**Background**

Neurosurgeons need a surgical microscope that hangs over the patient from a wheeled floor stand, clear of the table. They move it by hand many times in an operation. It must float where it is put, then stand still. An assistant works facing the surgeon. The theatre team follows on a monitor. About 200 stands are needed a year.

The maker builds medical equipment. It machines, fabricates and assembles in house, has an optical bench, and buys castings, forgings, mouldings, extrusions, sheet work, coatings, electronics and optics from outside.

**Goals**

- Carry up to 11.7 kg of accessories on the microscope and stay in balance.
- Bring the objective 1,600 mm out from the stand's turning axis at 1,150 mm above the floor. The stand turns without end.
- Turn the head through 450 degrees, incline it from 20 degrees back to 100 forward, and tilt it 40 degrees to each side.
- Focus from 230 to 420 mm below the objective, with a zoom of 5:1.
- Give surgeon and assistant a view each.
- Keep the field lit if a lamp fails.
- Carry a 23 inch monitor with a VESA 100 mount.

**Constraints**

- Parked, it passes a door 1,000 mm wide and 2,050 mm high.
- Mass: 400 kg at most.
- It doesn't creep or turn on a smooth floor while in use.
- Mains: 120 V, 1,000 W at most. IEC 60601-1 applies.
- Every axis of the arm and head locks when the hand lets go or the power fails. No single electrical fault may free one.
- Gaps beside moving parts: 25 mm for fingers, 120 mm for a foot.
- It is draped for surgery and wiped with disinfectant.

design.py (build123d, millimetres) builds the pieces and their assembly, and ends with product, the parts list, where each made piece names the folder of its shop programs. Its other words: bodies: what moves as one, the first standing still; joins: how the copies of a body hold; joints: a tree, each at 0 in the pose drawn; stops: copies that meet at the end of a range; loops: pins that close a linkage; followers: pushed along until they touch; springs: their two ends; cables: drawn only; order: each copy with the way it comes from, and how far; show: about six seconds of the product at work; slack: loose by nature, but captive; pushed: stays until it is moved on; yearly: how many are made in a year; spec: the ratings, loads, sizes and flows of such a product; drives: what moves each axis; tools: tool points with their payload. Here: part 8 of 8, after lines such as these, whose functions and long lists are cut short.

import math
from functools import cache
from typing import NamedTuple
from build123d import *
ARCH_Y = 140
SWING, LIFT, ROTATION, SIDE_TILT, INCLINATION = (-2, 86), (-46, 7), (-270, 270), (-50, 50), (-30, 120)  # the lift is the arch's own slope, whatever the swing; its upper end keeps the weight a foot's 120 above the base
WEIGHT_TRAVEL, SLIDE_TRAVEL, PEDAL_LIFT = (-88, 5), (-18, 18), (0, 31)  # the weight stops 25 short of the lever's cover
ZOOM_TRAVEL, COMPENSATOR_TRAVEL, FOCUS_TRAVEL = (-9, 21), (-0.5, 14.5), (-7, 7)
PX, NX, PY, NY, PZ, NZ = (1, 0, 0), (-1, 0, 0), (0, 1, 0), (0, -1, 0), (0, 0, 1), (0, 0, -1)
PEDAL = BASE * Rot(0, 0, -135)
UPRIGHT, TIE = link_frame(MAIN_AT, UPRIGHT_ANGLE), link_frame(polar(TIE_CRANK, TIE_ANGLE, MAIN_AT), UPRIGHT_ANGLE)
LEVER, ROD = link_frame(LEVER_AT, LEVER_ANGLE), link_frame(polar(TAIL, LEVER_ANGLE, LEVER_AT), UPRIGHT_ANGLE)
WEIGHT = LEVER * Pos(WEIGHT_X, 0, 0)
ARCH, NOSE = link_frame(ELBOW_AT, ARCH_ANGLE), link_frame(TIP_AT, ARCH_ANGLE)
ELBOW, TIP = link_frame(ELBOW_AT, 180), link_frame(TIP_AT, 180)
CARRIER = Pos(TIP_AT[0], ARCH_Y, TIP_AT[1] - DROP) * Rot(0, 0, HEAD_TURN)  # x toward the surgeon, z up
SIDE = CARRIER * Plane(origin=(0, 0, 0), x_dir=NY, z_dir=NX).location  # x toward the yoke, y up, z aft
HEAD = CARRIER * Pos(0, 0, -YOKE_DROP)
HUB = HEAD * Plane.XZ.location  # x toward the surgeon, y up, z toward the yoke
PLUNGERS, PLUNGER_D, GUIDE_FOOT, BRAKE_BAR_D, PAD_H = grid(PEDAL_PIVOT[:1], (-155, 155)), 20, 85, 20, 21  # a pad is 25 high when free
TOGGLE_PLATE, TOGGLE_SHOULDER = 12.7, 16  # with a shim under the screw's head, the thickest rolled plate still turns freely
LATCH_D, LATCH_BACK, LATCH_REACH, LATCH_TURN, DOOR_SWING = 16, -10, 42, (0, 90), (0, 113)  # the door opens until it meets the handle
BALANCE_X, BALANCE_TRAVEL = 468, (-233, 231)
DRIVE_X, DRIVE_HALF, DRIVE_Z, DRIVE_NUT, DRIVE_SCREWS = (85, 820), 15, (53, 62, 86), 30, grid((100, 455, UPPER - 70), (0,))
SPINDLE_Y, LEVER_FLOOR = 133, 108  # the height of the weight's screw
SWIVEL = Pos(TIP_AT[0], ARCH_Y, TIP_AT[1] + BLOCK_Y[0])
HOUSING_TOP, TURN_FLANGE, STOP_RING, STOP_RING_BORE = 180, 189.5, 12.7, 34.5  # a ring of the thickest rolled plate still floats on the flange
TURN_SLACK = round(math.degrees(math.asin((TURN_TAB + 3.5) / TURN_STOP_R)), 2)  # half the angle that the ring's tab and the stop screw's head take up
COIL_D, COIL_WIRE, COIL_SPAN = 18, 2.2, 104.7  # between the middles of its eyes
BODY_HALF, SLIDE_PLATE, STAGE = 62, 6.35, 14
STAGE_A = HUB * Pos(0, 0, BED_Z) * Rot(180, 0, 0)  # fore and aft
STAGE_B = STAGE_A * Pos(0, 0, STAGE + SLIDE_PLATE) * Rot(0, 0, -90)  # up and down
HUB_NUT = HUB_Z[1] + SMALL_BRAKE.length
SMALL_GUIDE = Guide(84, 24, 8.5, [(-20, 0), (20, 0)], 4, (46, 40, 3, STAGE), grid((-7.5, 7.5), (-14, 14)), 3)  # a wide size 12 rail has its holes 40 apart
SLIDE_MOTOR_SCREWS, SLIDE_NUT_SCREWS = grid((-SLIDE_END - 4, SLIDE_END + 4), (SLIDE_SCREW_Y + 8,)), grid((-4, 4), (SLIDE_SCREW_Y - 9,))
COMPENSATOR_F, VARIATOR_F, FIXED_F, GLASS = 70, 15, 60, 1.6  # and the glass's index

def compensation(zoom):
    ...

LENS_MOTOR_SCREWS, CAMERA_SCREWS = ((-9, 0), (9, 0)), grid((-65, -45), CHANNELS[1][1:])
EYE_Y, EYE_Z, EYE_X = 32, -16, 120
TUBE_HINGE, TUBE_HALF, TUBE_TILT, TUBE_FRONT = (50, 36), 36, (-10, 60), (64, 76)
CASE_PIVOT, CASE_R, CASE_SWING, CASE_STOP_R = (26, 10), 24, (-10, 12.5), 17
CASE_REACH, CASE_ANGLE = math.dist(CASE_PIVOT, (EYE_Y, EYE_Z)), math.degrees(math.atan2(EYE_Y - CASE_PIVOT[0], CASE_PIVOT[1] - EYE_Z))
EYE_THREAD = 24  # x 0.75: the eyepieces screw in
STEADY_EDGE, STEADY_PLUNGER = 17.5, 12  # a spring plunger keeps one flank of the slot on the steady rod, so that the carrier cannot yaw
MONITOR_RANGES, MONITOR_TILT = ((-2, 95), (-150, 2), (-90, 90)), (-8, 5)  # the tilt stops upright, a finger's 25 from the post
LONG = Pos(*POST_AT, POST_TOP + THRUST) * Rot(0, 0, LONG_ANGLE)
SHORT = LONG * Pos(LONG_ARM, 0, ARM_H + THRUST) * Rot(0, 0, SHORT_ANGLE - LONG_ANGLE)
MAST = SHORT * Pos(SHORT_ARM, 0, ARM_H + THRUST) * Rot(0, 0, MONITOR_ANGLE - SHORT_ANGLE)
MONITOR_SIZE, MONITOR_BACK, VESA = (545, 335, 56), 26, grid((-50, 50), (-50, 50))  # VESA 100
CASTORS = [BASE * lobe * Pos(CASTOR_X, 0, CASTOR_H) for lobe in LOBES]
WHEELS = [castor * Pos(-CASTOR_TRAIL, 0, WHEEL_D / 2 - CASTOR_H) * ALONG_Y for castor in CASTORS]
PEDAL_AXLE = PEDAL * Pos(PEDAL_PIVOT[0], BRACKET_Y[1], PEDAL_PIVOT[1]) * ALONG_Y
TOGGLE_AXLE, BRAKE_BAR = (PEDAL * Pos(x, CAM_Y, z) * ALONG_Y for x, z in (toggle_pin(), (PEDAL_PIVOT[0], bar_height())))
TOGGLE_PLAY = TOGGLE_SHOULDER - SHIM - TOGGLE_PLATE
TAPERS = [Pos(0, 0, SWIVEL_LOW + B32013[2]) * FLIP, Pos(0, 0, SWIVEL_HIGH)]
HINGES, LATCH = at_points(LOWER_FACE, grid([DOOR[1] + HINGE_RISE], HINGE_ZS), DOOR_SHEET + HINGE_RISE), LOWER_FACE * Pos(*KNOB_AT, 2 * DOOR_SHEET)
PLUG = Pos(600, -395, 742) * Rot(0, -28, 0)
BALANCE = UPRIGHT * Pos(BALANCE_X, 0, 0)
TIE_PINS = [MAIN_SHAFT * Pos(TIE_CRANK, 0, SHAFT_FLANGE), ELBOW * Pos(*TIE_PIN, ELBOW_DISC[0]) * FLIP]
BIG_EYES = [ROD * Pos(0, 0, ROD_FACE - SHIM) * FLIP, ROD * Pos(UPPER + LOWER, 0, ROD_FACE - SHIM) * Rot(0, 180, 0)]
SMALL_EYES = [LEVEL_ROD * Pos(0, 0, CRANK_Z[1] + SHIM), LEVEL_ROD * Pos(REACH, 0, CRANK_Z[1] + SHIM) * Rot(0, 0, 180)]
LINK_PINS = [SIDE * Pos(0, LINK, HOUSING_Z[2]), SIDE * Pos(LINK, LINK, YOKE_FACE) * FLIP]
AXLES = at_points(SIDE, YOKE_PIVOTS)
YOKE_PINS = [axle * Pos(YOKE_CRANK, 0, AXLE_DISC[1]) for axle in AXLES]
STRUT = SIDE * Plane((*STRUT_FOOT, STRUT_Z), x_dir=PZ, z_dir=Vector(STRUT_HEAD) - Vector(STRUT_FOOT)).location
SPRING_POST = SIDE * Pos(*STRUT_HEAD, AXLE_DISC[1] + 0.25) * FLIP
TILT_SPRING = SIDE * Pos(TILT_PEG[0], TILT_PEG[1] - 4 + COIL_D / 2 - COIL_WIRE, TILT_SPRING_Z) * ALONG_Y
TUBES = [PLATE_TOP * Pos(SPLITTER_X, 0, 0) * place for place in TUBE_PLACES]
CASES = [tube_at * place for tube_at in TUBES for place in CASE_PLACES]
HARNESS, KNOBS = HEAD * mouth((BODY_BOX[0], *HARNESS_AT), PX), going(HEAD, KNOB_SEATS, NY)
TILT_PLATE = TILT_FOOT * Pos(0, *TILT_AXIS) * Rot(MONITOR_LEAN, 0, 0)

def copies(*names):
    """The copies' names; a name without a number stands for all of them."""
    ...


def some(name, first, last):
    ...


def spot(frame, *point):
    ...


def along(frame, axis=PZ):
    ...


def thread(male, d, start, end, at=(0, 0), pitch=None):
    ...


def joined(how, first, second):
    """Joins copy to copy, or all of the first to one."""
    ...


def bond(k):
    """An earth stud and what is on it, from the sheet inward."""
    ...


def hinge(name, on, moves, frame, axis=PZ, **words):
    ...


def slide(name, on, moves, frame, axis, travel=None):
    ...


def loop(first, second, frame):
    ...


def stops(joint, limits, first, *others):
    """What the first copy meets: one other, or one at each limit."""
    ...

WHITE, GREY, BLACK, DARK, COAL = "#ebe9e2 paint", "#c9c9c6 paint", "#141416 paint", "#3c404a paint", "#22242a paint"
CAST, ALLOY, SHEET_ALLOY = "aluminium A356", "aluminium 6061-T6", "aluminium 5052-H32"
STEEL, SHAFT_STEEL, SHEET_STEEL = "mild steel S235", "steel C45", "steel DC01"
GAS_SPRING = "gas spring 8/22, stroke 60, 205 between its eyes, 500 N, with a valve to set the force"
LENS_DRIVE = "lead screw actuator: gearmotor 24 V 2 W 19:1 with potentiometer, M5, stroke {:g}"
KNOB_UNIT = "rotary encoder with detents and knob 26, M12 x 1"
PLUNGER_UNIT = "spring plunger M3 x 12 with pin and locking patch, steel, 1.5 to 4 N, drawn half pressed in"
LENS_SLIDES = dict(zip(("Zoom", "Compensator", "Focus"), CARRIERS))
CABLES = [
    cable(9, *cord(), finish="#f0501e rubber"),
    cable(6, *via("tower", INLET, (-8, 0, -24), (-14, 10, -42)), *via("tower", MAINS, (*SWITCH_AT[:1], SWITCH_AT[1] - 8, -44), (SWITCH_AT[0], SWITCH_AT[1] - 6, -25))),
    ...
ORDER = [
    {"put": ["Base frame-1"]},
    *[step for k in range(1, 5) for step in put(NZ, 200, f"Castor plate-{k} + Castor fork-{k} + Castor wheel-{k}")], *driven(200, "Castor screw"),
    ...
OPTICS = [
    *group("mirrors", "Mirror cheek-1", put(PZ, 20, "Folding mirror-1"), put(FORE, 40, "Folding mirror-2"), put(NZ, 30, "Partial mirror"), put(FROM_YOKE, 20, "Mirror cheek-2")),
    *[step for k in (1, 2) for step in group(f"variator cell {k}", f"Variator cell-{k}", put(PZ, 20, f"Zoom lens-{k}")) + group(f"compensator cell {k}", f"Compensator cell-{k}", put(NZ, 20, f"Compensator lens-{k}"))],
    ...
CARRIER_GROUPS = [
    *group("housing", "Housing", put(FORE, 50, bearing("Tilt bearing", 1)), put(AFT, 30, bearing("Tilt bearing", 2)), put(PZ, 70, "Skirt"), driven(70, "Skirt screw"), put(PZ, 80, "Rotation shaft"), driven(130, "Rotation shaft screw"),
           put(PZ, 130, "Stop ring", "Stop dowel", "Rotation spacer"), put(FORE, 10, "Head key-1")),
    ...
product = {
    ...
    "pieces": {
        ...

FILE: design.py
        "Link washer": {"bought": "shim ring 12.1 x 18 x 0.5", "finish": "steel", "material": "steel"},
        "Link shim": {"bought": "shim ring 12.1 x 18 x 2", "finish": "steel", "material": "steel"},
        "Yoke": {"folder": "yoke", "material": CAST, "finish": WHITE},
        "Yoke cover": {"folder": "yoke_cover", "material": SHEET_ALLOY, "finish": WHITE},
        "Upper axle": {"folder": "upper_axle", "material": SHAFT_STEEL},
        "Lower axle": {"folder": "lower_axle", "material": SHAFT_STEEL},
        "Yoke bearing inner": {"bought": "BEARING 6805"},
        "Yoke bearing outer": {"bought": "BEARING 6805"},
        "Axle shim": {"bought": "shim ring 25.1 x 29 x 2", "finish": "steel", "material": "steel"},
        "Yoke rod": {"folder": "yoke_rod", "material": SHAFT_STEEL, "finish": "zinc steel"},
        "Yoke bush": {"bought": "plain bush 8 x 10 x 12.7, its outside oversize for an H7 seat", "finish": "bronze", "material": "bronze"},
        "Yoke pin": {"bought": "hardened dowel pin with internal thread ISO 8735 8 m6 x 24", "finish": "steel", "material": "bearing steel 100Cr6", "threads": [thread(False, 5, 24, 14)]},
        "Yoke washer": {"bought": "large washer 5.3 x 15 x 1.2", "finish": "steel", "material": "steel"},
        "Yoke pin screw": {"bought": "ISO7380 M5x8"},
        "Spring post": {"bought": "shoulder screw ISO 7379 8 x 20", "finish": "blackened steel", "material": "steel", "threads": [thread(True, 6, 0, -11)]},
        "Spring spacer": {"bought": "spacer sleeve 8.1 x 12 x 9", "finish": "steel", "material": "steel"},
        "Spring pin": {"bought": "hardened dowel pin ISO 8734 8 m6 x 30", "finish": "steel", "material": "bearing steel 100Cr6"},
        "Tilt peg": {"bought": "hardened dowel pin ISO 8734 8 m6 x 30", "finish": "steel", "material": "bearing steel 100Cr6"},
        "Tilt spring": {"bought": "extension spring 2.2 x 18, 33 coils, free length 91 inside its eyes, 1.8 N/mm, initial tension 20 N", "finish": "steel", "material": "spring steel", "grams": 52},
        "Tilt hook": {"folder": "tilt_hook", "material": STEEL, "finish": "zinc steel"},
        "Tilt screw": {"bought": "countersunk socket screw M5 x 80, threaded to the head, with locking patch", "finish": "steel", "material": "steel", "threads": [thread(True, 5, -3.1, -80)]},
        "Balance spring": {"bought": GAS_SPRING, "finish": BLACK, "material": "steel", "grams": 130},
        "Balance spring rod": {"bought": GAS_SPRING, "finish": "chrome", "material": "steel", "grams": 50},
        "Head arm": {"folder": "head_arm", "material": CAST, "finish": WHITE},
        "Head arm pin": {"bought": "grooved pin ISO 8740 6 x 40", "finish": "steel", "material": "steel"},
        "Inclination bearing inner": {"bought": "BEARING 6805"},
        "Inclination bearing outer": {"bought": "BEARING 6805"},
        "Inclination shaft": {"folder": "inclination_shaft", "material": SHAFT_STEEL, "finish": "nickel", "threads": [thread(True, 25, HUB_NUT - 2, HUB_NUT + 9, pitch=1.5)]},
        "Inclination stop": {"bought": "hardened dowel pin ISO 8734 5 m6 x 14", "finish": "steel", "material": "bearing steel 100Cr6"},
        "Hub cover": {"folder": "hub_cover", "material": ALLOY, "finish": WHITE},
        "Hub screw": {"bought": "ISO4762 M4x45"},
        "Slide bed": {"folder": "slide_bed", "material": SHEET_ALLOY, "finish": WHITE},
        "Cross slide": {"folder": "cross_slide", "material": SHEET_ALLOY, "finish": WHITE},
        "Mount plate": {"folder": "mount_plate", "material": SHEET_ALLOY, "finish": WHITE},
        "Slide rail": {"bought": "miniature wide rail guide size 12, 84 long", "finish": "steel", "material": "steel", "grams": 115},
        "Slide block": {"bought": "miniature wide rail guide size 12, 84 long", "finish": "steel", "material": "steel", "grams": 75, "threads": [thread(False, 3, STAGE, STAGE - 4.6, p) for p in SMALL_GUIDE.block_holes]},
        "Slide rail screw": {"bought": "ISO4762 M4x8"},
        "Slide motor": {"bought": "lead screw actuator: gearmotor 24 V 3 W 67:1 with potentiometer and end switches, M6, stroke 36", "finish": "steel", "material": "steel", "grams": 70},
        "Slide nut": {"bought": "lead screw actuator: gearmotor 24 V 3 W 67:1 with potentiometer and end switches, M6, stroke 36", "finish": "bronze", "material": "bronze", "grams": 22, "threads": [thread(False, 3, STAGE, STAGE - 6, p) for p in SLIDE_NUT_SCREWS]},
        "Slide motor screw": {"bought": "ISO4762 M3x16"},
        "Slide screw": {"bought": "ISO10642 M3x10"},
        "Mount screw": {"bought": "ISO10642 M5x16"},
        "Optics body": {"folder": "optics_body", "material": CAST, "finish": WHITE, "inside": "black paint"},
        "Optics plate": {"folder": "optics_plate", "material": ALLOY, "finish": "black anodised aluminium"},
        "Optics plate screw": {"bought": "ISO4762 M4x16", "finish": "blackened steel"},
        "Splitter housing": {"folder": "splitter_housing", "material": CAST, "finish": WHITE, "inside": "black paint"},
        "Cap screw M4x16": {"bought": "ISO4762 M4x16"},
        "Port cap": {"folder": "port_cap", "material": "acetal (POM)", "finish": "black plastic"},
        "Tube body": {"bought": "inclinable binocular tube", "finish": WHITE, "material": "aluminium", "grams": 460},
        "Tube bracket": {"bought": "inclinable binocular tube", "finish": BLACK, "material": "aluminium", "grams": 410},
        "Prism case": {"bought": "inclinable binocular tube", "finish": WHITE, "material": "aluminium", "grams": 230, "threads": [thread(False, EYE_THREAD, EYE_X - TUBE_FRONT[1], EYE_X - TUBE_FRONT[1] - 17, (CASE_REACH, 0), 0.75)]},
        "Eyepiece": {"bought": "eyepiece 12.5x, M24 x 0.75", "finish": "black plastic", "material": "glass", "grams": 110, "threads": [thread(True, EYE_THREAD, 0, -15, pitch=0.75)]},
        "Tube screw": {"bought": "cone point set screw ISO 4027 M4 x 20 with locking patch", "finish": "blackened steel", "material": "steel", "threads": [thread(True, 4, 2, 20)]},
        "Tube pin": {"bought": "hardened dowel pin ISO 8734 3 m6 x 10", "finish": "steel", "material": "bearing steel 100Cr6"},
        "Video grommet": {"bought": "cable grommet for an 8 mm hole", "finish": "black rubber", "material": "rubber EPDM", "grams": 1},
        "Lead grommet": {"bought": "split cable grommet for a 16 mm hole", "finish": "black rubber", "material": "rubber EPDM", "grams": 2},
        "Harness socket": {"bought": "round socket M12, 8 poles, 2 A, for an M16 x 1.5 hole", "finish": "nickel", "material": "brass", "grams": 18, "threads": [thread(True, 16, 0, -9, pitch=1.5), thread(False, 12, 12, 2, pitch=1)]},
        "Harness plug": {"bought": "round plug M12, 8 poles, 2 A", "finish": "black plastic", "material": "plastic", "grams": 15, "threads": [thread(True, 12, 0, -8, pitch=1)]},
        "Guide rod": {"bought": "hardened dowel pin ISO 8734 8 m6 x 110", "finish": "steel", "material": "bearing steel 100Cr6"},
        "Carrier bush": {"bought": "linear ball bush LM8UU, 8 x 15 x 24, without play on an m6 rod", "finish": "steel", "material": "bearing steel 100Cr6", "grams": 13},
        "Zoom carrier": {"folder": "zoom_carrier", "material": ALLOY, "finish": "black anodised aluminium"},
        "Compensator carrier": {"folder": "compensator_carrier", "material": ALLOY, "finish": "black anodised aluminium"},
        "Focus carrier": {"folder": "focus_carrier", "material": ALLOY, "finish": "black anodised aluminium"},
        "Zoom motor": {"bought": LENS_DRIVE.format(ZOOM_TRAVEL[1] - ZOOM_TRAVEL[0]), "finish": "steel", "material": "steel", "grams": 45},
        "Zoom nut": {"bought": LENS_DRIVE.format(ZOOM_TRAVEL[1] - ZOOM_TRAVEL[0]), "finish": "bronze", "material": "bronze", "grams": 4},
        "Compensator motor": {"bought": LENS_DRIVE.format(COMPENSATOR_TRAVEL[1] - COMPENSATOR_TRAVEL[0]), "finish": "steel", "material": "steel", "grams": 45},
        "Compensator nut": {"bought": LENS_DRIVE.format(COMPENSATOR_TRAVEL[1] - COMPENSATOR_TRAVEL[0]), "finish": "bronze", "material": "bronze", "grams": 4},
        "Focus motor": {"bought": LENS_DRIVE.format(FOCUS_TRAVEL[1] - FOCUS_TRAVEL[0]), "finish": "steel", "material": "steel", "grams": 45},
        "Focus nut": {"bought": LENS_DRIVE.format(FOCUS_TRAVEL[1] - FOCUS_TRAVEL[0]), "finish": "bronze", "material": "bronze", "grams": 5},
        "Cap screw M3x8": {"bought": "ISO4762 M3x8"},
        "Fixed lens": {"bought": f"achromat 20, f {FIXED_F}", "finish": "clear", "material": "glass"},
        "Variator cell": {"folder": "variator_cell", "material": ALLOY, "finish": "black anodised aluminium"},
        "Compensator cell": {"folder": "compensator_cell", "material": ALLOY, "finish": "black anodised aluminium"},
        "Steady plunger": {"bought": PLUNGER_UNIT, "finish": "blackened steel", "material": "steel", "threads": [thread(True, 3, 0, STEADY_PLUNGER)]},
        "Steady pin": {"bought": PLUNGER_UNIT, "finish": "steel", "material": "steel"},
        "Zoom lens": {"bought": f"negative achromat 10, f -{VARIATOR_F}", "finish": "clear", "material": "glass"},
        "Compensator lens": {"bought": f"achromat 20, f {COMPENSATOR_F}", "finish": "clear", "material": "glass"},
        "Focus lens": {"bought": "achromat 50, f 132", "finish": "clear", "material": "glass"},
        "Objective cell": {"folder": "objective_cell", "material": ALLOY, "finish": "black anodised aluminium"},
        "Front lens": {"bought": "negative achromat 70, f -96", "finish": "clear", "material": "glass"},
        "Objective screw": {"bought": "ISO10642 M3x16"},
        "Splitter cube": {"bought": "beam splitter cube 22", "finish": "clear", "material": "glass"},
        "Mirror cheek": {"folder": "mirror_cheek", "material": SHEET_ALLOY, "finish": "black anodised aluminium"},
        "Cheek screw": {"bought": "ISO4762 M3x16"},
        "Folding mirror": {"bought": "front surface mirror 26 x 58 x 2", "finish": "chrome", "material": "glass"},
        "Partial mirror": {"bought": "plate beam splitter 45 x 58 x 2", "finish": "clear", "material": "glass"},
        "Camera head": {"bought": "camera head with lens, powered over its coax, 3 W", "finish": "black paint", "material": "aluminium", "grams": 45, "threads": [thread(False, 4, 0, 9, p) for p in CAMERA_SCREWS]},
        "Condenser": {"folder": "condenser", "material": ALLOY, "finish": "aluminium"},
        "Light guide ferrule": {"bought": "ferrule 10 of a 5 mm fibre light guide, grooved", "finish": "stainless steel", "material": "stainless steel 304", "grams": 25},
        "Ferrule screw": {"bought": "knurled thumb screw M4 x 10", "finish": "steel", "material": "steel", "threads": [thread(True, 4, 0, -10)]},
        "Collector lens": {"bought": "aspheric condenser lens 18, f 15, NA 0.57", "finish": "clear", "material": "glass"},
        "Relay lens": {"bought": "achromat 20, f 50", "finish": "clear", "material": "glass"},
        "Condenser lens": {"bought": "achromat 22, f 40", "finish": "clear", "material": "glass"},
        "Lamp prism": {"bought": "deflecting prism 24 x 28", "finish": "clear", "material": "glass"},
        "Optics board": {"folder": "optics_board", "material": "FR4", "finish": "green"},
        "Optics board spacer": {"bought": "hexagon spacer M3 x 8, male and female", "finish": "zinc steel", "material": "steel", "threads": [thread(True, 3, 0, -6), thread(False, 3, 8, 1)]},
        "Encoder": {"bought": KNOB_UNIT, "finish": "nickel", "material": "brass", "grams": 8, "threads": [thread(True, 12, 0, -11, pitch=1)]},
        "Knob": {"bought": KNOB_UNIT, "finish": "black plastic", "material": "plastic", "grams": 8},
        "Grip stem": {"folder": "grip_stem", "material": ALLOY, "finish": "black anodised aluminium"},
        "Stem pin": {"bought": "hardened dowel pin ISO 8734 5 m6 x 36", "finish": "steel", "material": "bearing steel 100Cr6"},
        "Grip": {"folder": "grip", "material": "PA12", "finish": "black plastic"},
        "Grip screw": {"bought": "ISO4762 M5x25", "finish": "blackened steel"},
        "Grip plug": {"bought": "blanking plug for a 16 mm hole", "finish": "black plastic", "material": "plastic", "grams": 1},
        "Grip button": {"bought": "sealed two-pole push button 12 mm, 24 V 2 A", "finish": "dark grey plastic", "material": "plastic", "grams": 5},
        "Thumb switch": {"bought": "sealed four-way thumb switch 12 mm with resistor ladder, 5 V", "finish": "dark grey plastic", "material": "plastic", "grams": 7},
        "Monitor bracket": {"folder": "monitor_bracket", "material": CAST, "finish": COAL},
        "Long arm": {"folder": "long_arm", "material": CAST, "finish": COAL},
        "Short arm": {"folder": "short_arm", "material": CAST, "finish": COAL},
        "Monitor post": {"folder": "monitor_post", "material": ALLOY, "finish": COAL},
        "Root pivot": {"bought": "shoulder screw ISO 7379 16 x 50", "finish": "blackened steel", "material": "steel", "threads": [thread(True, 12, 0, -18)]},
        "Monitor pivot": {"bought": "shoulder screw ISO 7379 16 x 25", "finish": "blackened steel", "material": "steel", "threads": [thread(True, 12, 0, -18)]},
        "Thrust washer": {"bought": "thrust washer 16.2 x 34 x 2", "finish": "bronze", "material": "bronze"},
        "Monitor bush": {"bought": "plain bush 16 x 18 x 20, its outside oversize for an H7 seat", "finish": "bronze", "material": "bronze"},
        "Monitor spring": {"bought": "disc spring 31.5 x 16.3 x 1.75, free 2.45", "finish": "blackened steel", "material": "spring steel"},
        "Monitor stop": {"bought": "hardened dowel pin ISO 8734 8 m6 x 28", "finish": "steel", "material": "bearing steel 100Cr6"},
        "Tilt foot": {"bought": "VESA 100 tilt head with torque hinge, 10 N m", "finish": BLACK, "material": "steel", "grams": 220},
        "Tilt plate": {"bought": "VESA 100 tilt head with torque hinge, 10 N m", "finish": BLACK, "material": "steel", "grams": 400},
        "Tilt pin": {"bought": "hardened dowel pin ISO 8734 4 m6 x 40", "finish": "steel", "material": "bearing steel 100Cr6"},
        "Tilt foot screw": {"bought": "ISO4762 M6x20", "finish": "blackened steel"},
        "Monitor": {"bought": "medical monitor 23 inch, 24 V 45 W", "finish": "#16171a plastic", "material": "plastic", "grams": 4600, "threads": [thread(False, 4, 0, 9, p) for p in VESA]},
        "Monitor screen": {"bought": "medical monitor 23 inch, 24 V 45 W", "finish": "#050506 paint", "material": "plastic", "grams": 550},
        "VESA screw": {"bought": "ISO4762 M4x10", "finish": "blackened steel"},
        "Short trim plate": {"folder": "short_trim_plate", "material": STEEL, "finish": "zinc steel"},
        "Weight disc": {"folder": "weight_disc", "material": STEEL, "finish": "zinc steel"},
    },
    "bodies": {
        "base": copies(
            "Base frame", "Base cover", "Bumper", "Bumper screw", "Bumper nut", "Base spacer", "Lobe buffer", "Horseshoe", *some("Cover washer", 1, 4), "Base cover screw", "Castor plate", "Castor screw",
            "Pedal bracket", "Pedal bracket screw", "Pedal axle", "Pedal washer", "Pedal spring", "Spindle", "Spindle screw", "Swivel cone", "Swivel nut", "Arm brake rotor-1",
            "Arm key-1", "Arm nut-4", "Arm tab washer-4", "Swivel tab washer",
        ),
        "lever": copies(
            "Cover washer-5", "Cover washer-6", "Arm brake-3", *some("Arm brake screw", 13, 18), "Lever", "Lever bearing outer", "Lift stop", "Sensor arm", "Load cell",
            "Load cell screw", "Lever cover", "Trim post", "Trim post screw", "Short trim plate", "Trim plate", "Trim nut", "Lever cover screw", "Screw bracket", "Bracket screw", "Weight motor",
            "Weight motor screw", "Screw bush", "Weight rail", "Weight rail screw", "Rod bearing inner-1", "Rod bearing inner-2", "Rod spacer-1", "Rod pin-1", "Rod washer-1",
            "Rod shim-1",
        ),
        "fork 1": copies("Castor fork-1"),
        "fork 2": copies("Castor fork-2"),
        "fork 3": copies("Castor fork-3"),
        "fork 4": copies("Castor fork-4"),
        "wheel 1": copies("Castor wheel-1"),
        "wheel 2": copies("Castor wheel-2"),
        "wheel 3": copies("Castor wheel-3"),
        "wheel 4": copies("Castor wheel-4"),
        "pedal": copies("Brake cam", "Pedal", "Pedal screw", "Toggle screw", "Link shim-3"),
        "toggle": copies("Toggle"),
        "plunger": copies("Floor pad", "Plunger", "Plunger screw", "Plunger pin"),
        "tower": copies(
            "Swivel cup", "Arm brake-1", "Arm brake rotor-2", *some("Arm brake screw", 1, 6), "Arm key-2", "Foot", "Earth bolt", "Earth bolt washer", "Earth bolt nut", "Column",
            "Column screw", "Lug", "Lug screw", "Lug cap", "Lug cap screw", "Lower post", "Upper post", "Foot screw", "Mid deck", "Top deck", "Mid deck screw", "Post screw",
            "Top deck screw", "Plinth", "Plinth spacer", "Plinth screw", "Mains panel", "Blanking plate", "Cord clip", "Mains panel screw", "Mains panel nut", "Inlet", "Inlet screw", "Inlet nut", "Earth stud",
            "Earth washer", "Earth nut", *bond(1), *bond(3), "Mains switch", "Cord socket", "Fan plate", "Fan", "Fan screw", "Fan duct", "Plenum", "Duct screw", "Plenum screw", "Lower front", "Lower back", "Upper front", "Upper back", "Cabinet washer",
            "Back screw", "Front screw", "Front panel", "Hinge pin", "Door switch", "Switch stud", "Switch nut", "Door screw", "Door handle", "Handle screw", "Hatch", "Hatch nut", "Hatch screw", "Switch holder", "Switch hanger",
            "Holder spacer", "Holder nut", "Holder screw", "Hood", "Drip tray", "Grommet", "Bezel", "Touch screen", "Bezel screw", "Panel button", "Foot switch socket", "Hood screw", "Rail", "Short stub", "Back stub",
            "Long stub", "Rail screw", "Rail plug", "Cord hook", "Lamp module", "Lamp supply", "Supply", "Camera unit", "Lamp screw", "Lamp tray", "Tray screw", "Lamp changer", "Changer screw",
            "Supply screw", "Camera unit screw", "Transformer", "Transformer screw", "Inrush limiter", "Limiter screw", "Controller board", "Board spacer", "Board screw", "Pivot shaft-1", "Main shaft screw",
            "Swing stop", "Swing bearing inner", "Arm nut-1", "Arm tab washer-1", "Tie pin-1", "Tie washer-1", "Tie screw-1", "Monitor bracket", "Monitor bracket screw", "Root pivot", "Thrust washer-1",
            "Monitor spring-1", "Monitor stop-1",
        ),
        "door": copies("Lamp door", "Hinge barrel", "Latch housing", "Latch nut", *bond(2)),
        "latch": copies("Door knob", "Latch cam", "Latch screw"),
        "upright": copies(
            "Arm brake-2", "Arm brake rotor-3", *some("Arm brake screw", 7, 12), "Arm key-3", "Pivot shaft-2", "Lever shaft screw", "Upright", "Swing bearing outer", "Arm nut-2", "Arm tab washer-2",
            *some("Stop buffer", 1, 4), "Brake cup", "Cup screw", "Upper cover", "Lower cover", "Upright cover screw", "Upright knob", "Elbow cap", "Elbow bearing outer", "Lever bearing inner",
            "Balance drive", "Balance drive screw", "Cable duct", "End weight", "End weight screw",
        ),
        "balance": copies("Balance nut", "Balance weight", "Balance weight screw"),
        "plug": copies("Cord plug"),
        "crank": copies(
            "Arm nut-3", "Arm tab washer-3", "Tie pin-2", "Tie washer-2", "Tie screw-2", "Elbow shaft", "Elbow bearing inner", "Elbow spacer", "Arch bearing inner", "Crank", "Crank cap", "Crank pin", "Arch stop", "Stop guard", "Guard screw",
            "Levelling bearing inner-1", "Levelling bearing inner-2", "Levelling spacer-1", "Levelling pin-1", "Levelling washer-1", "Levelling shim-1",
        ),
        "tie": copies("Tie", "Tie rib", "Tie bush"),
        "arch": copies(
            "Arch bearing outer", "Rod bearing inner-3", "Rod bearing inner-4", "Rod spacer-2", "Rod pin-2", "Rod washer-2", "Rod shim-2", "Tail", "Arch", "Nose", "Socket screw",
            *some("Stop buffer", 5, 6), "Tip keeper", "Tip pin", "Tip bearing inner", "Tip sleeve", "Head nut-1", "Head tab washer-1",
        ),
        "weight": copies("Weight nut", "Weight block", "Weight carriage", "Weight ring", "Weight cap", "Weight disc", "Disc screw", "Carriage screw", "Weight nut screw", "Weight bolt", "Trim weight", "Trim screw"),
        "rear rod": copies("Rear rod", "Big eye", "Big cap", "Rod sleeve", "Rod collar", "Sleeve screw", "Rod bearing outer"),
        "levelling rod": copies("Levelling rod", "Small eye", "Small cap", "Levelling bearing outer"),
        "tip": copies(
            "Levelling bearing inner-3", "Levelling bearing inner-4", "Levelling spacer-2", "Levelling pin-2", "Levelling washer-2", "Levelling shim-2", "Tip block", "Tip cap",
            "Tip bearing outer", "Swivel ring", "Ring screw", "Rotation bearing outer", "Rotation brake-1", "Head brake screw-1", "Head brake screw-2", "Stop screw", "Stop sleeve",
        ),
        "housing": copies(
            "Rotation nut-1", "Rotation tab washer", "Rotation circlip", "Rotation sleeve", "Rotation shim", "Rotation bearing inner", "Head brake-1", "Rotation brake rotor-1", "Head key-1", *some("Head brake screw", 3, 5), "Rotation shaft", "Rotation shaft screw",
            "Rotation spacer", "Housing", "Skirt", "Skirt screw", "Tilt cover", "Tilt cover screw", "Housing plug", "Tilt bearing outer", "Link bearing inner-1", "Link screw-1", "Link washer-1",
            "Link shim-1",
        ),
        "lower link": copies(
            "Head nut-2", "Head tab washer-2", "Head brake rotor-1", "Head key-2", "Tilt shaft", "Tilt bearing inner", "Lower link", "Link pin", "Tilt stop", "Upper axle", "Yoke bearing inner-1",
            "Yoke bearing inner-2", "Axle shim-1", "Yoke pin-1", "Yoke washer-1", "Yoke pin screw-1",
        ),
        "bed": copies(
            "Head nut-3", "Head tab washer-3", "Head brake rotor-2", "Head key-3", "Inclination bearing inner", "Inclination shaft", "Inclination stop", "Slide bed", "Bed screw", "Slide rail-1",
            "Slide rail screw-1", "Slide rail screw-2", "Slide motor-1", "Slide motor screw-1", "Slide motor screw-2", "Grip-1", "Grip screw-1", "Grip plug-1", "Grip button-1", "Grip button-2", "Thumb switch-1",
        ),
        "head arm": copies(
            "Head brake-2", "Lower axle", "Yoke bearing inner-3", "Yoke bearing inner-4", "Axle shim-2", "Yoke pin-2", "Yoke washer-2", "Yoke pin screw-2", "Head arm", "Head arm pin",
            "Inclination bearing outer", "Hub cover", "Hub screw",
        ),
        "stop ring": copies("Stop ring", "Stop dowel"),
        "upper link": copies("Upper link", "Link bearing outer"),
        "yoke": copies("Link bearing inner-2", "Link screw-2", "Link washer-2", "Link shim-2", "Yoke", "Yoke cover", "Yoke screw", "Yoke bearing outer", "Spring pin", "Tilt spring", "Tilt hook", "Tilt screw"),
        "yoke rod": copies("Yoke rod", "Yoke bush", "Spring post", "Spring spacer", "Tilt peg"),
        "strut": copies("Balance spring"),
        "strut rod": copies("Balance spring rod"),
        "cross slide": copies(
            "Cross slide", "Slide rail-2", "Slide block-1", "Slide rail screw-3", "Slide rail screw-4", "Slide motor-2", "Slide nut-1", "Slide motor screw-3", "Slide motor screw-4",
            *some("Slide screw", 1, 6),
        ),
        "optics": copies(
            "Mount plate", "Slide block-2", "Slide nut-2", *some("Slide screw", 7, 12), "Mount screw", "Optics body", "Optics plate", "Optics plate screw", "Splitter housing",
            "Splitter screw", "Port cap", "Tube body", "Tube screw", "Tube pin", "Video grommet", "Lead grommet", "Harness socket", "Harness plug", "Guide rod", "Zoom motor",
            "Compensator motor", "Focus motor", "Lens motor screw", "Fixed lens", "Objective cell", "Front lens", "Objective screw", "Splitter cube", "Mirror cheek", "Cheek screw",
            "Folding mirror", "Partial mirror", "Camera head", "Camera screw", "Condenser", "Condenser screw", "Light guide ferrule", "Ferrule screw", "Collector lens", "Relay lens", "Condenser lens", "Lamp prism",
            "Optics board", "Optics board spacer", "Optics board screw", "Encoder", "Grip stem", "Stem pin", "Grip-2", "Grip screw-2", "Grip plug-2", "Grip button-3", "Grip button-4", "Thumb switch-2",
        ),
        "zoom": copies("Zoom carrier", "Zoom nut", "Zoom lens", "Carrier bush-1", "Variator cell", *some("Cell screw", 1, 4), "Steady plunger-1", "Steady pin-1"),
        "compensator": copies("Compensator carrier", "Compensator nut", "Compensator lens", "Carrier bush-2", "Compensator cell", *some("Cell screw", 5, 8), "Steady plunger-2", "Steady pin-2"),
        "focus": copies("Focus carrier", "Focus nut", "Focus lens", "Carrier bush-3"),
        **{f"tube {k}": [f"Tube bracket-{k}"] for k in (1, 2)}, **{f"ocular {k}": [f"Prism case-{k}", f"Eyepiece-{k}"] for k in range(1, 5)}, **{f"knob {k}": [f"Knob-{k}"] for k in (1, 2)},

        "long arm": copies("Long arm", "Monitor pivot-1", "Thrust washer-2", "Monitor bush-1", "Monitor spring-2", "Monitor stop-2"),
        "short arm": copies("Short arm", "Monitor bush-2", "Monitor bush-3"),
        "mast": copies("Monitor post", "Monitor pivot-2", "Thrust washer-3", "Monitor spring-3", "Monitor stop-3", "Tilt foot", "Tilt pin", "Tilt foot screw"),
        "monitor": copies("Tilt plate", "Monitor", "Monitor screen", "VESA screw"),
    },
    # Outer rings are pressed in. Inner rings are a push fit, drawn line to line, and are clamped by the preloading nuts. The cord's socket only pushes in
    # Each locknut has its tab washer, and pivot screws have a locking patch. A washer under each rod screw's head makes it clamp the inner rings before its shoulder seats.
    "joins": [
        *joined("glue", "Horseshoe", "Base frame"), *joined("press", "Swivel cup", "Foot"), *joined("press", "Swivel cone", "Spindle"), *joined("press", "Arm key", ["Spindle", "Pivot shaft"]),
        *joined("snap", "Mains switch", "Mains panel"), *joined("press", "Cord socket", "Inlet"), *joined("press", "Hatch nut", "Upper front"), *joined("snap", "Panel button", "Bezel"), *joined("press", "Grommet", "Hood"),
        *joined("snap", "Foot switch socket", "Hood"), *joined("glue", "Drip tray", "Hood"), *joined("weld", ["Long stub", "Short stub", "Back stub"], "Rail"), *joined("glue", "Crank cap", "Crank"),
        *joined("weld", ["Hinge pin", "Switch stud"], "Front panel"), *joined("weld", "Hinge barrel", "Lamp door"), *joined("weld", "Bonding stud", ["Lower front", "Lamp door", "Fan plate"]),
        *joined("press", "Rail plug", "Rail"), *joined("linked", "Cord hook", "Rail"), *joined("press", "Swing stop", "Pivot shaft-1"), *joined("press", "Lift stop", "Lever"),
        *joined("glue", "Cable duct", "Upright"), *joined("press", "Arch stop", "Crank"), *joined("glue", "Stop buffer", ["Upright", "Upright", "Tail"]),
        *joined("press", "Swing bearing outer", "Upright"), *joined("press", "Elbow bearing outer", "Upright"), *joined("press", "Arch bearing outer", "Tail"), *joined("press", "Lever bearing outer", "Lever"),
        *joined("weld", "Tie rib", "Tie"), *joined("press", "Tie bush", "Tie"), *joined("press", "Tie pin", ["Pivot shaft-1", "Elbow shaft"]), *joined("press", "Yoke pin", ["Upper axle", "Lower axle"]), *joined("press", "Crank pin", "Crank"), *joined("press", "Screw bush", "Screw bracket-2"),
        *joined("solder", "Big eye", "Rear rod"), *joined("solder", "Small eye", "Levelling rod"),  # silver brazed by torch
        *joined("press", "Rod bearing outer", "Big eye"), *joined("press", "Levelling bearing outer", "Small eye"),
        *joined("glue", "Big cap", "Big eye"), *joined("glue", "Small cap", "Small eye"), *joined("glue", "Tip cap", "Tip block"), *joined("glue", "Elbow cap", "Upper cover"),  # silicone, so they prise off
        *joined("glue", ["Tail", "Nose"], "Arch"), *joined("press", ["Tip pin", "Tip keeper"], "Nose"), *joined("press", "Tip bearing outer", "Tip block"),
        *joined("press", "Rotation bearing outer", "Swivel ring"), *joined("snap", "Rotation circlip", "Rotation shaft"), *joined("press", "Head key", ["Rotation shaft", "Tilt shaft", "Inclination shaft"]), *joined("press", "Stop dowel", "Stop ring"),
        *joined("press", "Tilt bearing outer", "Housing"), *joined("press", ["Link pin", "Tilt stop"], "Lower link"), *joined("press", "Link bearing outer", "Upper link"),
        *joined("press", ["Yoke bearing outer", "Spring pin"], "Yoke"), *joined("press", ["Yoke bush", "Tilt peg"], "Yoke rod"), *joined("press", ["Head arm pin", "Inclination bearing outer"], "Head arm"), *joined("press", "Inclination stop", "Inclination shaft"),
        *joined("press", ["Port cap", "Tube pin", "Video grommet"], "Splitter housing"), *joined("press", ["Stem pin", "Lead grommet"], "Optics body"), *joined("press", "Guide rod", "Optics plate"),
        *[join for k, name in enumerate(LENS_SLIDES, 1) for join in joined("glue", [f"{name} nut", f"Carrier bush-{k}"], f"{name} carrier")],
        *joined("glue", "Zoom lens", "Variator cell"), *joined("glue", "Compensator lens", "Compensator cell"), *joined("glue", "Focus lens", "Focus carrier"),
        *joined("glue", ["Fixed lens", "Splitter cube"], "Optics plate"), *[join for k in (1, 2) for join in joined("glue", ["Folding mirror", "Partial mirror"], f"Mirror cheek-{k}")],
        *joined("glue", "Front lens", "Objective cell"), *joined("glue", ["Collector lens", "Relay lens", "Condenser lens", "Lamp prism"], "Condenser"), *joined("glue", "Grip button", "Grip"), *joined("glue", "Thumb switch", "Grip"), *joined("glue", "Grip plug", "Grip"),
        *joined("press", "Swing bearing inner", "Pivot shaft-1"), *joined("press", "Lever bearing inner", "Pivot shaft-2"), *joined("press", ["Elbow bearing inner", "Arch bearing inner"], "Elbow shaft"),
        *joined("press", "Tip bearing inner", "Tip pin"), *joined("press", "Rotation bearing inner", "Rotation shaft"), *joined("press", "Tilt bearing inner", "Tilt shaft"),
        *joined("press", "Yoke bearing inner", ["Upper axle", "Lower axle"]), *joined("press", "Inclination bearing inner", "Inclination shaft"), *joined("press", "Tilt pin", "Tilt foot"),
        *joined("press", "Monitor bush", ["Long arm", "Short arm", "Short arm"]), *joined("press", "Monitor stop", ["Monitor bracket", "Long arm", "Monitor post"]),
    ],
    "joints": [
        hinge("swivel", "base", "tower", TAPERS[1], holds_by=["Arm brake-1", "Arm brake rotor-1"]),
        hinge("swing", "tower", "upright", UPRIGHT * Pos(0, 0, 78), NZ, range=list(SWING), holds_by=["Arm brake-2", "Arm brake rotor-2"], after={"lift": -10}),
        # Brake 3 sits on the lever, which the rear rod keeps parallel to the arch. Where swing + lift would leave FOLD, the lever's own pin lands on its buffers first
        hinge("lift", "crank", "arch", ARCH * Pos(0, 0, ARCH_Y), range=list(LIFT), holds_by=["Arm brake-3", "Arm brake rotor-3"], after={"swing": 50}),
        hinge("lever", "upright", "lever", LEVER * Pos(0, 0, 134), holds_by=["Arm brake-3", "Arm brake rotor-3"]), hinge("rod pin", "lever", "rear rod", BIG_EYES[0]),
        hinge("tie pin", "tower", "tie", TIE_PINS[0]), hinge("crank", "upright", "crank", ELBOW * Pos(0, 0, 72)),
        hinge("levelling pin", "crank", "levelling rod", SMALL_EYES[0]), hinge("tip", "arch", "tip", TIP * Pos(0, 0, 223)),
        hinge("rotation", "tip", "housing", SWIVEL, range=list(ROTATION), holds_by=["Rotation brake-1", "Rotation brake rotor-1"]),
        hinge("stop ring", "housing", "stop ring", CARRIER * Pos(0, 0, TURN_FLANGE), range=[180 - TURN_SLACK - a for a in ROTATION[1:]] + [-180 + TURN_SLACK - ROTATION[0]]),
        hinge("side tilt", "housing", "lower link", SIDE, range=list(SIDE_TILT), holds_by=["Head brake-1", "Head brake rotor-1"]),
        hinge("upper link", "housing", "upper link", LINK_PINS[0]), hinge("yoke", "lower link", "yoke", AXLES[0] * Pos(0, 0, 110)),
        hinge("yoke pin", "lower link", "yoke rod", YOKE_PINS[0]), hinge("head arm", "yoke", "head arm", AXLES[1] * Pos(0, 0, 131)),
        hinge("strut", "yoke", "strut rod", STRUT, PX), slide("strut rod", "strut rod", "strut", STRUT * Pos(0, 0, 95), PZ),
        hinge("inclination", "head arm", "bed", HUB * Pos(0, 0, 135), NZ, range=list(INCLINATION), holds_by=["Head brake-2", "Head brake rotor-2"]),
        slide("weight", "lever", "weight", WEIGHT * Pos(0, 0, SPINDLE_Y), PX, WEIGHT_TRAVEL), slide("balance", "upright", "balance", BALANCE * Pos(0, 0, DRIVE_Z[1] + 6), PX, BALANCE_TRAVEL),
        slide("slide A", "bed", "cross slide", STAGE_A, PX, SLIDE_TRAVEL), slide("slide B", "cross slide", "optics", STAGE_B, PX, SLIDE_TRAVEL),
        *[slide(name.lower(), "optics", name.lower(), HEAD * Pos(*c.rod, c.z), PZ, c.travel) for name, c in LENS_SLIDES.items()],
        *[hinge(f"tube {k}", "optics", f"tube {k}", tube_at * Pos(TUBE_HINGE[0], 0, TUBE_HINGE[1]), NY, range=list(TUBE_TILT), holds_by=[f"Tube body-{k}", f"Tube bracket-{k}"]) for k, tube_at in enumerate(TUBES, 1)],
        *[hinge(f"ocular {k}", f"tube {(k + 1) // 2}", f"ocular {k}", case, NZ if k % 2 else PZ, range=list(CASE_SWING), holds_by=[f"Tube bracket-{(k + 1) // 2}", f"Prism case-{k}"]) for k, case in enumerate(CASES, 1)],
        *[hinge(f"knob {k}", "optics", f"knob {k}", knob, holds_by=[f"Encoder-{k}", f"Knob-{k}"]) for k, knob in enumerate(KNOBS, 1)],
        hinge("monitor arm", "tower", "long arm", LONG, range=list(MONITOR_RANGES[0]), holds_by=["Monitor spring-1", "Long arm-1"]),
        hinge("monitor elbow", "long arm", "short arm", SHORT, range=list(MONITOR_RANGES[1]), holds_by=["Monitor spring-2", "Short arm-1"], after={"monitor arm": 60}),
        hinge("monitor swivel", "short arm", "mast", MAST, range=list(MONITOR_RANGES[2]), holds_by=["Monitor spring-3", "Short arm-1"], after={"monitor arm": 45, "monitor elbow": -90}),
        hinge("monitor tilt", "mast", "monitor", TILT_PLATE, PX, range=list(MONITOR_TILT), holds_by=["Tilt foot-1", "Tilt plate-1"]),
        hinge("pedal", "base", "pedal", PEDAL_AXLE, NZ, range=list(PEDAL_LIFT), holds_by=["Pedal spring-1", "Brake cam-1"]),
        hinge("toggle", "pedal", "toggle", TOGGLE_AXLE * Pos(0, 0, (TOGGLE_PLAY + TOGGLE_PLATE) / 2)), slide("plunger", "base", "plunger", PEDAL * Pos(*PLUNGERS[0], GUIDE_FOOT + 30), PZ),
        {"name": "plug", "type": "ball", "on": "tower", "moves": "plug", "at": spot(PLUG, 0, 0, 70), "axis": along(PLUG), "slack": True},
        hinge("door", "tower", "door", HINGES[0], PY, range=list(DOOR_SWING), holds_by=["Latch cam-1", "Front panel-1"], after={"latch": LATCH_TURN[1]}),
        hinge("latch", "door", "latch", LATCH, range=list(LATCH_TURN), holds_by=["Latch housing-1", "Door knob-1"]),
        *[hinge(f"castor {k}", "base", f"fork {k}", castor) for k, castor in enumerate(CASTORS, 1)],
        *[hinge(f"wheel {k}", f"fork {k}", f"wheel {k}", wheel) for k, wheel in enumerate(WHEELS, 1)],
    ],
    "loops": [
        loop("rear rod", "arch", BIG_EYES[1]), loop("tie", "crank", TIE_PINS[1]), loop("levelling rod", "tip", SMALL_EYES[1]),
        loop("upper link", "yoke", LINK_PINS[1]), loop("yoke rod", "head arm", YOKE_PINS[1]), loop("strut", "yoke rod", SPRING_POST * Pos(0, 0, 14.25)),
        loop("toggle", "plunger", BRAKE_BAR),
    ],
    "springs": [{"copy": "Tilt spring-1", "from": ["yoke rod", spot(TILT_SPRING)], "to": ["yoke", spot(TILT_SPRING, 0, 0, COIL_SPAN)]}],
    "followers": [{"joint": "stop ring", "between": ["Stop ring-1", "Stop screw-1"], "pushed": True}],
    "stops": [
        *stops("swing", SWING, "Swing stop-1", "Stop buffer-1", "Stop buffer-2"), *stops("lift", LIFT, "Arch stop-1", "Stop buffer-6", "Stop buffer-5"),
        *stops("rotation", ROTATION, "Stop dowel-1", "Rotation shaft-1"),
        *stops("side tilt", SIDE_TILT, "Tilt stop-1", "Housing-1"), *stops("inclination", INCLINATION, "Inclination stop-1", "Head arm-1"),
        *stops("weight", WEIGHT_TRAVEL, "Weight nut-1", "Screw bracket-1", "Screw bracket-2"), *stops("balance", BALANCE_TRAVEL, "Balance nut-1", "Balance drive-1"),
        *stops("slide A", SLIDE_TRAVEL, "Slide nut-1", "Slide motor-1"), *stops("slide B", SLIDE_TRAVEL, "Slide nut-2", "Slide motor-2"),
        *[stop for name, c in LENS_SLIDES.items() for stop in stops(name.lower(), c.travel, f"{name} nut-1", f"{name} motor-1")],
        *[stop for k in (1, 2) for stop in stops(f"tube {k}", TUBE_TILT, f"Tube body-{k}", f"Tube bracket-{k}")],
        *[stop for k in range(1, 5) for stop in stops(f"ocular {k}", CASE_SWING, f"Prism case-{k}", f"Tube bracket-{(k + 1) // 2}")],
        *stops("monitor arm", MONITOR_RANGES[0], "Monitor stop-1", "Long arm-1"), *stops("monitor elbow", MONITOR_RANGES[1], "Monitor stop-2", "Short arm-1"),
        *stops("monitor swivel", MONITOR_RANGES[2], "Monitor stop-3", "Short arm-1"), *stops("monitor tilt", MONITOR_TILT, "Tilt pin-1", "Tilt plate-1"),
        *stops("pedal", PEDAL_LIFT, "Base frame-1", "Brake cam-1", "Plunger-1"),
        *stops("door", DOOR_SWING, "Lamp door-1", "Front panel-1", "Door handle-2"), *stops("latch", LATCH_TURN, "Latch cam-1", "Latch housing-1"),
    ],
    "drives": [
        {"joint": "weight", "by": ["Weight motor-1", "Weight nut-1"], "rated": 1200, "peak": 2400, "speed": 6},
        {"joint": "balance", "by": ["Balance drive-1", "Balance nut-1"], "rated": 120, "peak": 240, "speed": 12},
        *[{"joint": f"slide {name}", "by": [f"Slide motor-{k}", f"Slide nut-{k}"], "rated": 250, "peak": 450, "speed": 2} for k, name in enumerate("AB", 1)],
        *[{"joint": name.lower(), "by": [f"{name} motor-1", f"{name} nut-1"], "rated": 40, "peak": 80, "speed": 6} for name in LENS_SLIDES],
    ],
    # The rated load counts all accessories; those drawn weigh 4.5 kg. With one disc in the counterweight the two slides balance 2.8 to 6.1 kg of them, and with nine discs 8.5 to 11.8 kg
    "tools": [{"on": "Optics body-1", "at": spot(HEAD), "payload_kg": 11.7}],
    "cables": CABLES,
    "order": OPTICS + CARRIER_GROUPS + ORDER,
    "show": [
        {"move": {"weight": -36, "balance": -150, "slide A": -15, "monitor arm": 60, "monitor elbow": -40, "swivel": -25}, "seconds": 1.2},
        {"move": {"balance": 0, "swing": 45, "lift": -22, "monitor swivel": -45}, "seconds": 1.5},
        {"move": {"rotation": 90, "inclination": 35, "tube 1": 25, "tube 2": -10}, "seconds": 1.2},
        {"light": True, "move": {"side tilt": 30, "zoom": 12, "compensator": round(compensation(12), 1), "focus": 5, "lift": 5}, "seconds": 1.2},
        {"move": {"side tilt": -25, "inclination": 70, "rotation": 30, "swivel": 10}, "seconds": 1.3},
    ],
    "spec": {"grams": 350000, "volts": 120, "watts": 1000, "mates": [["Tilt plate-1", "VESA 100"]]},
}
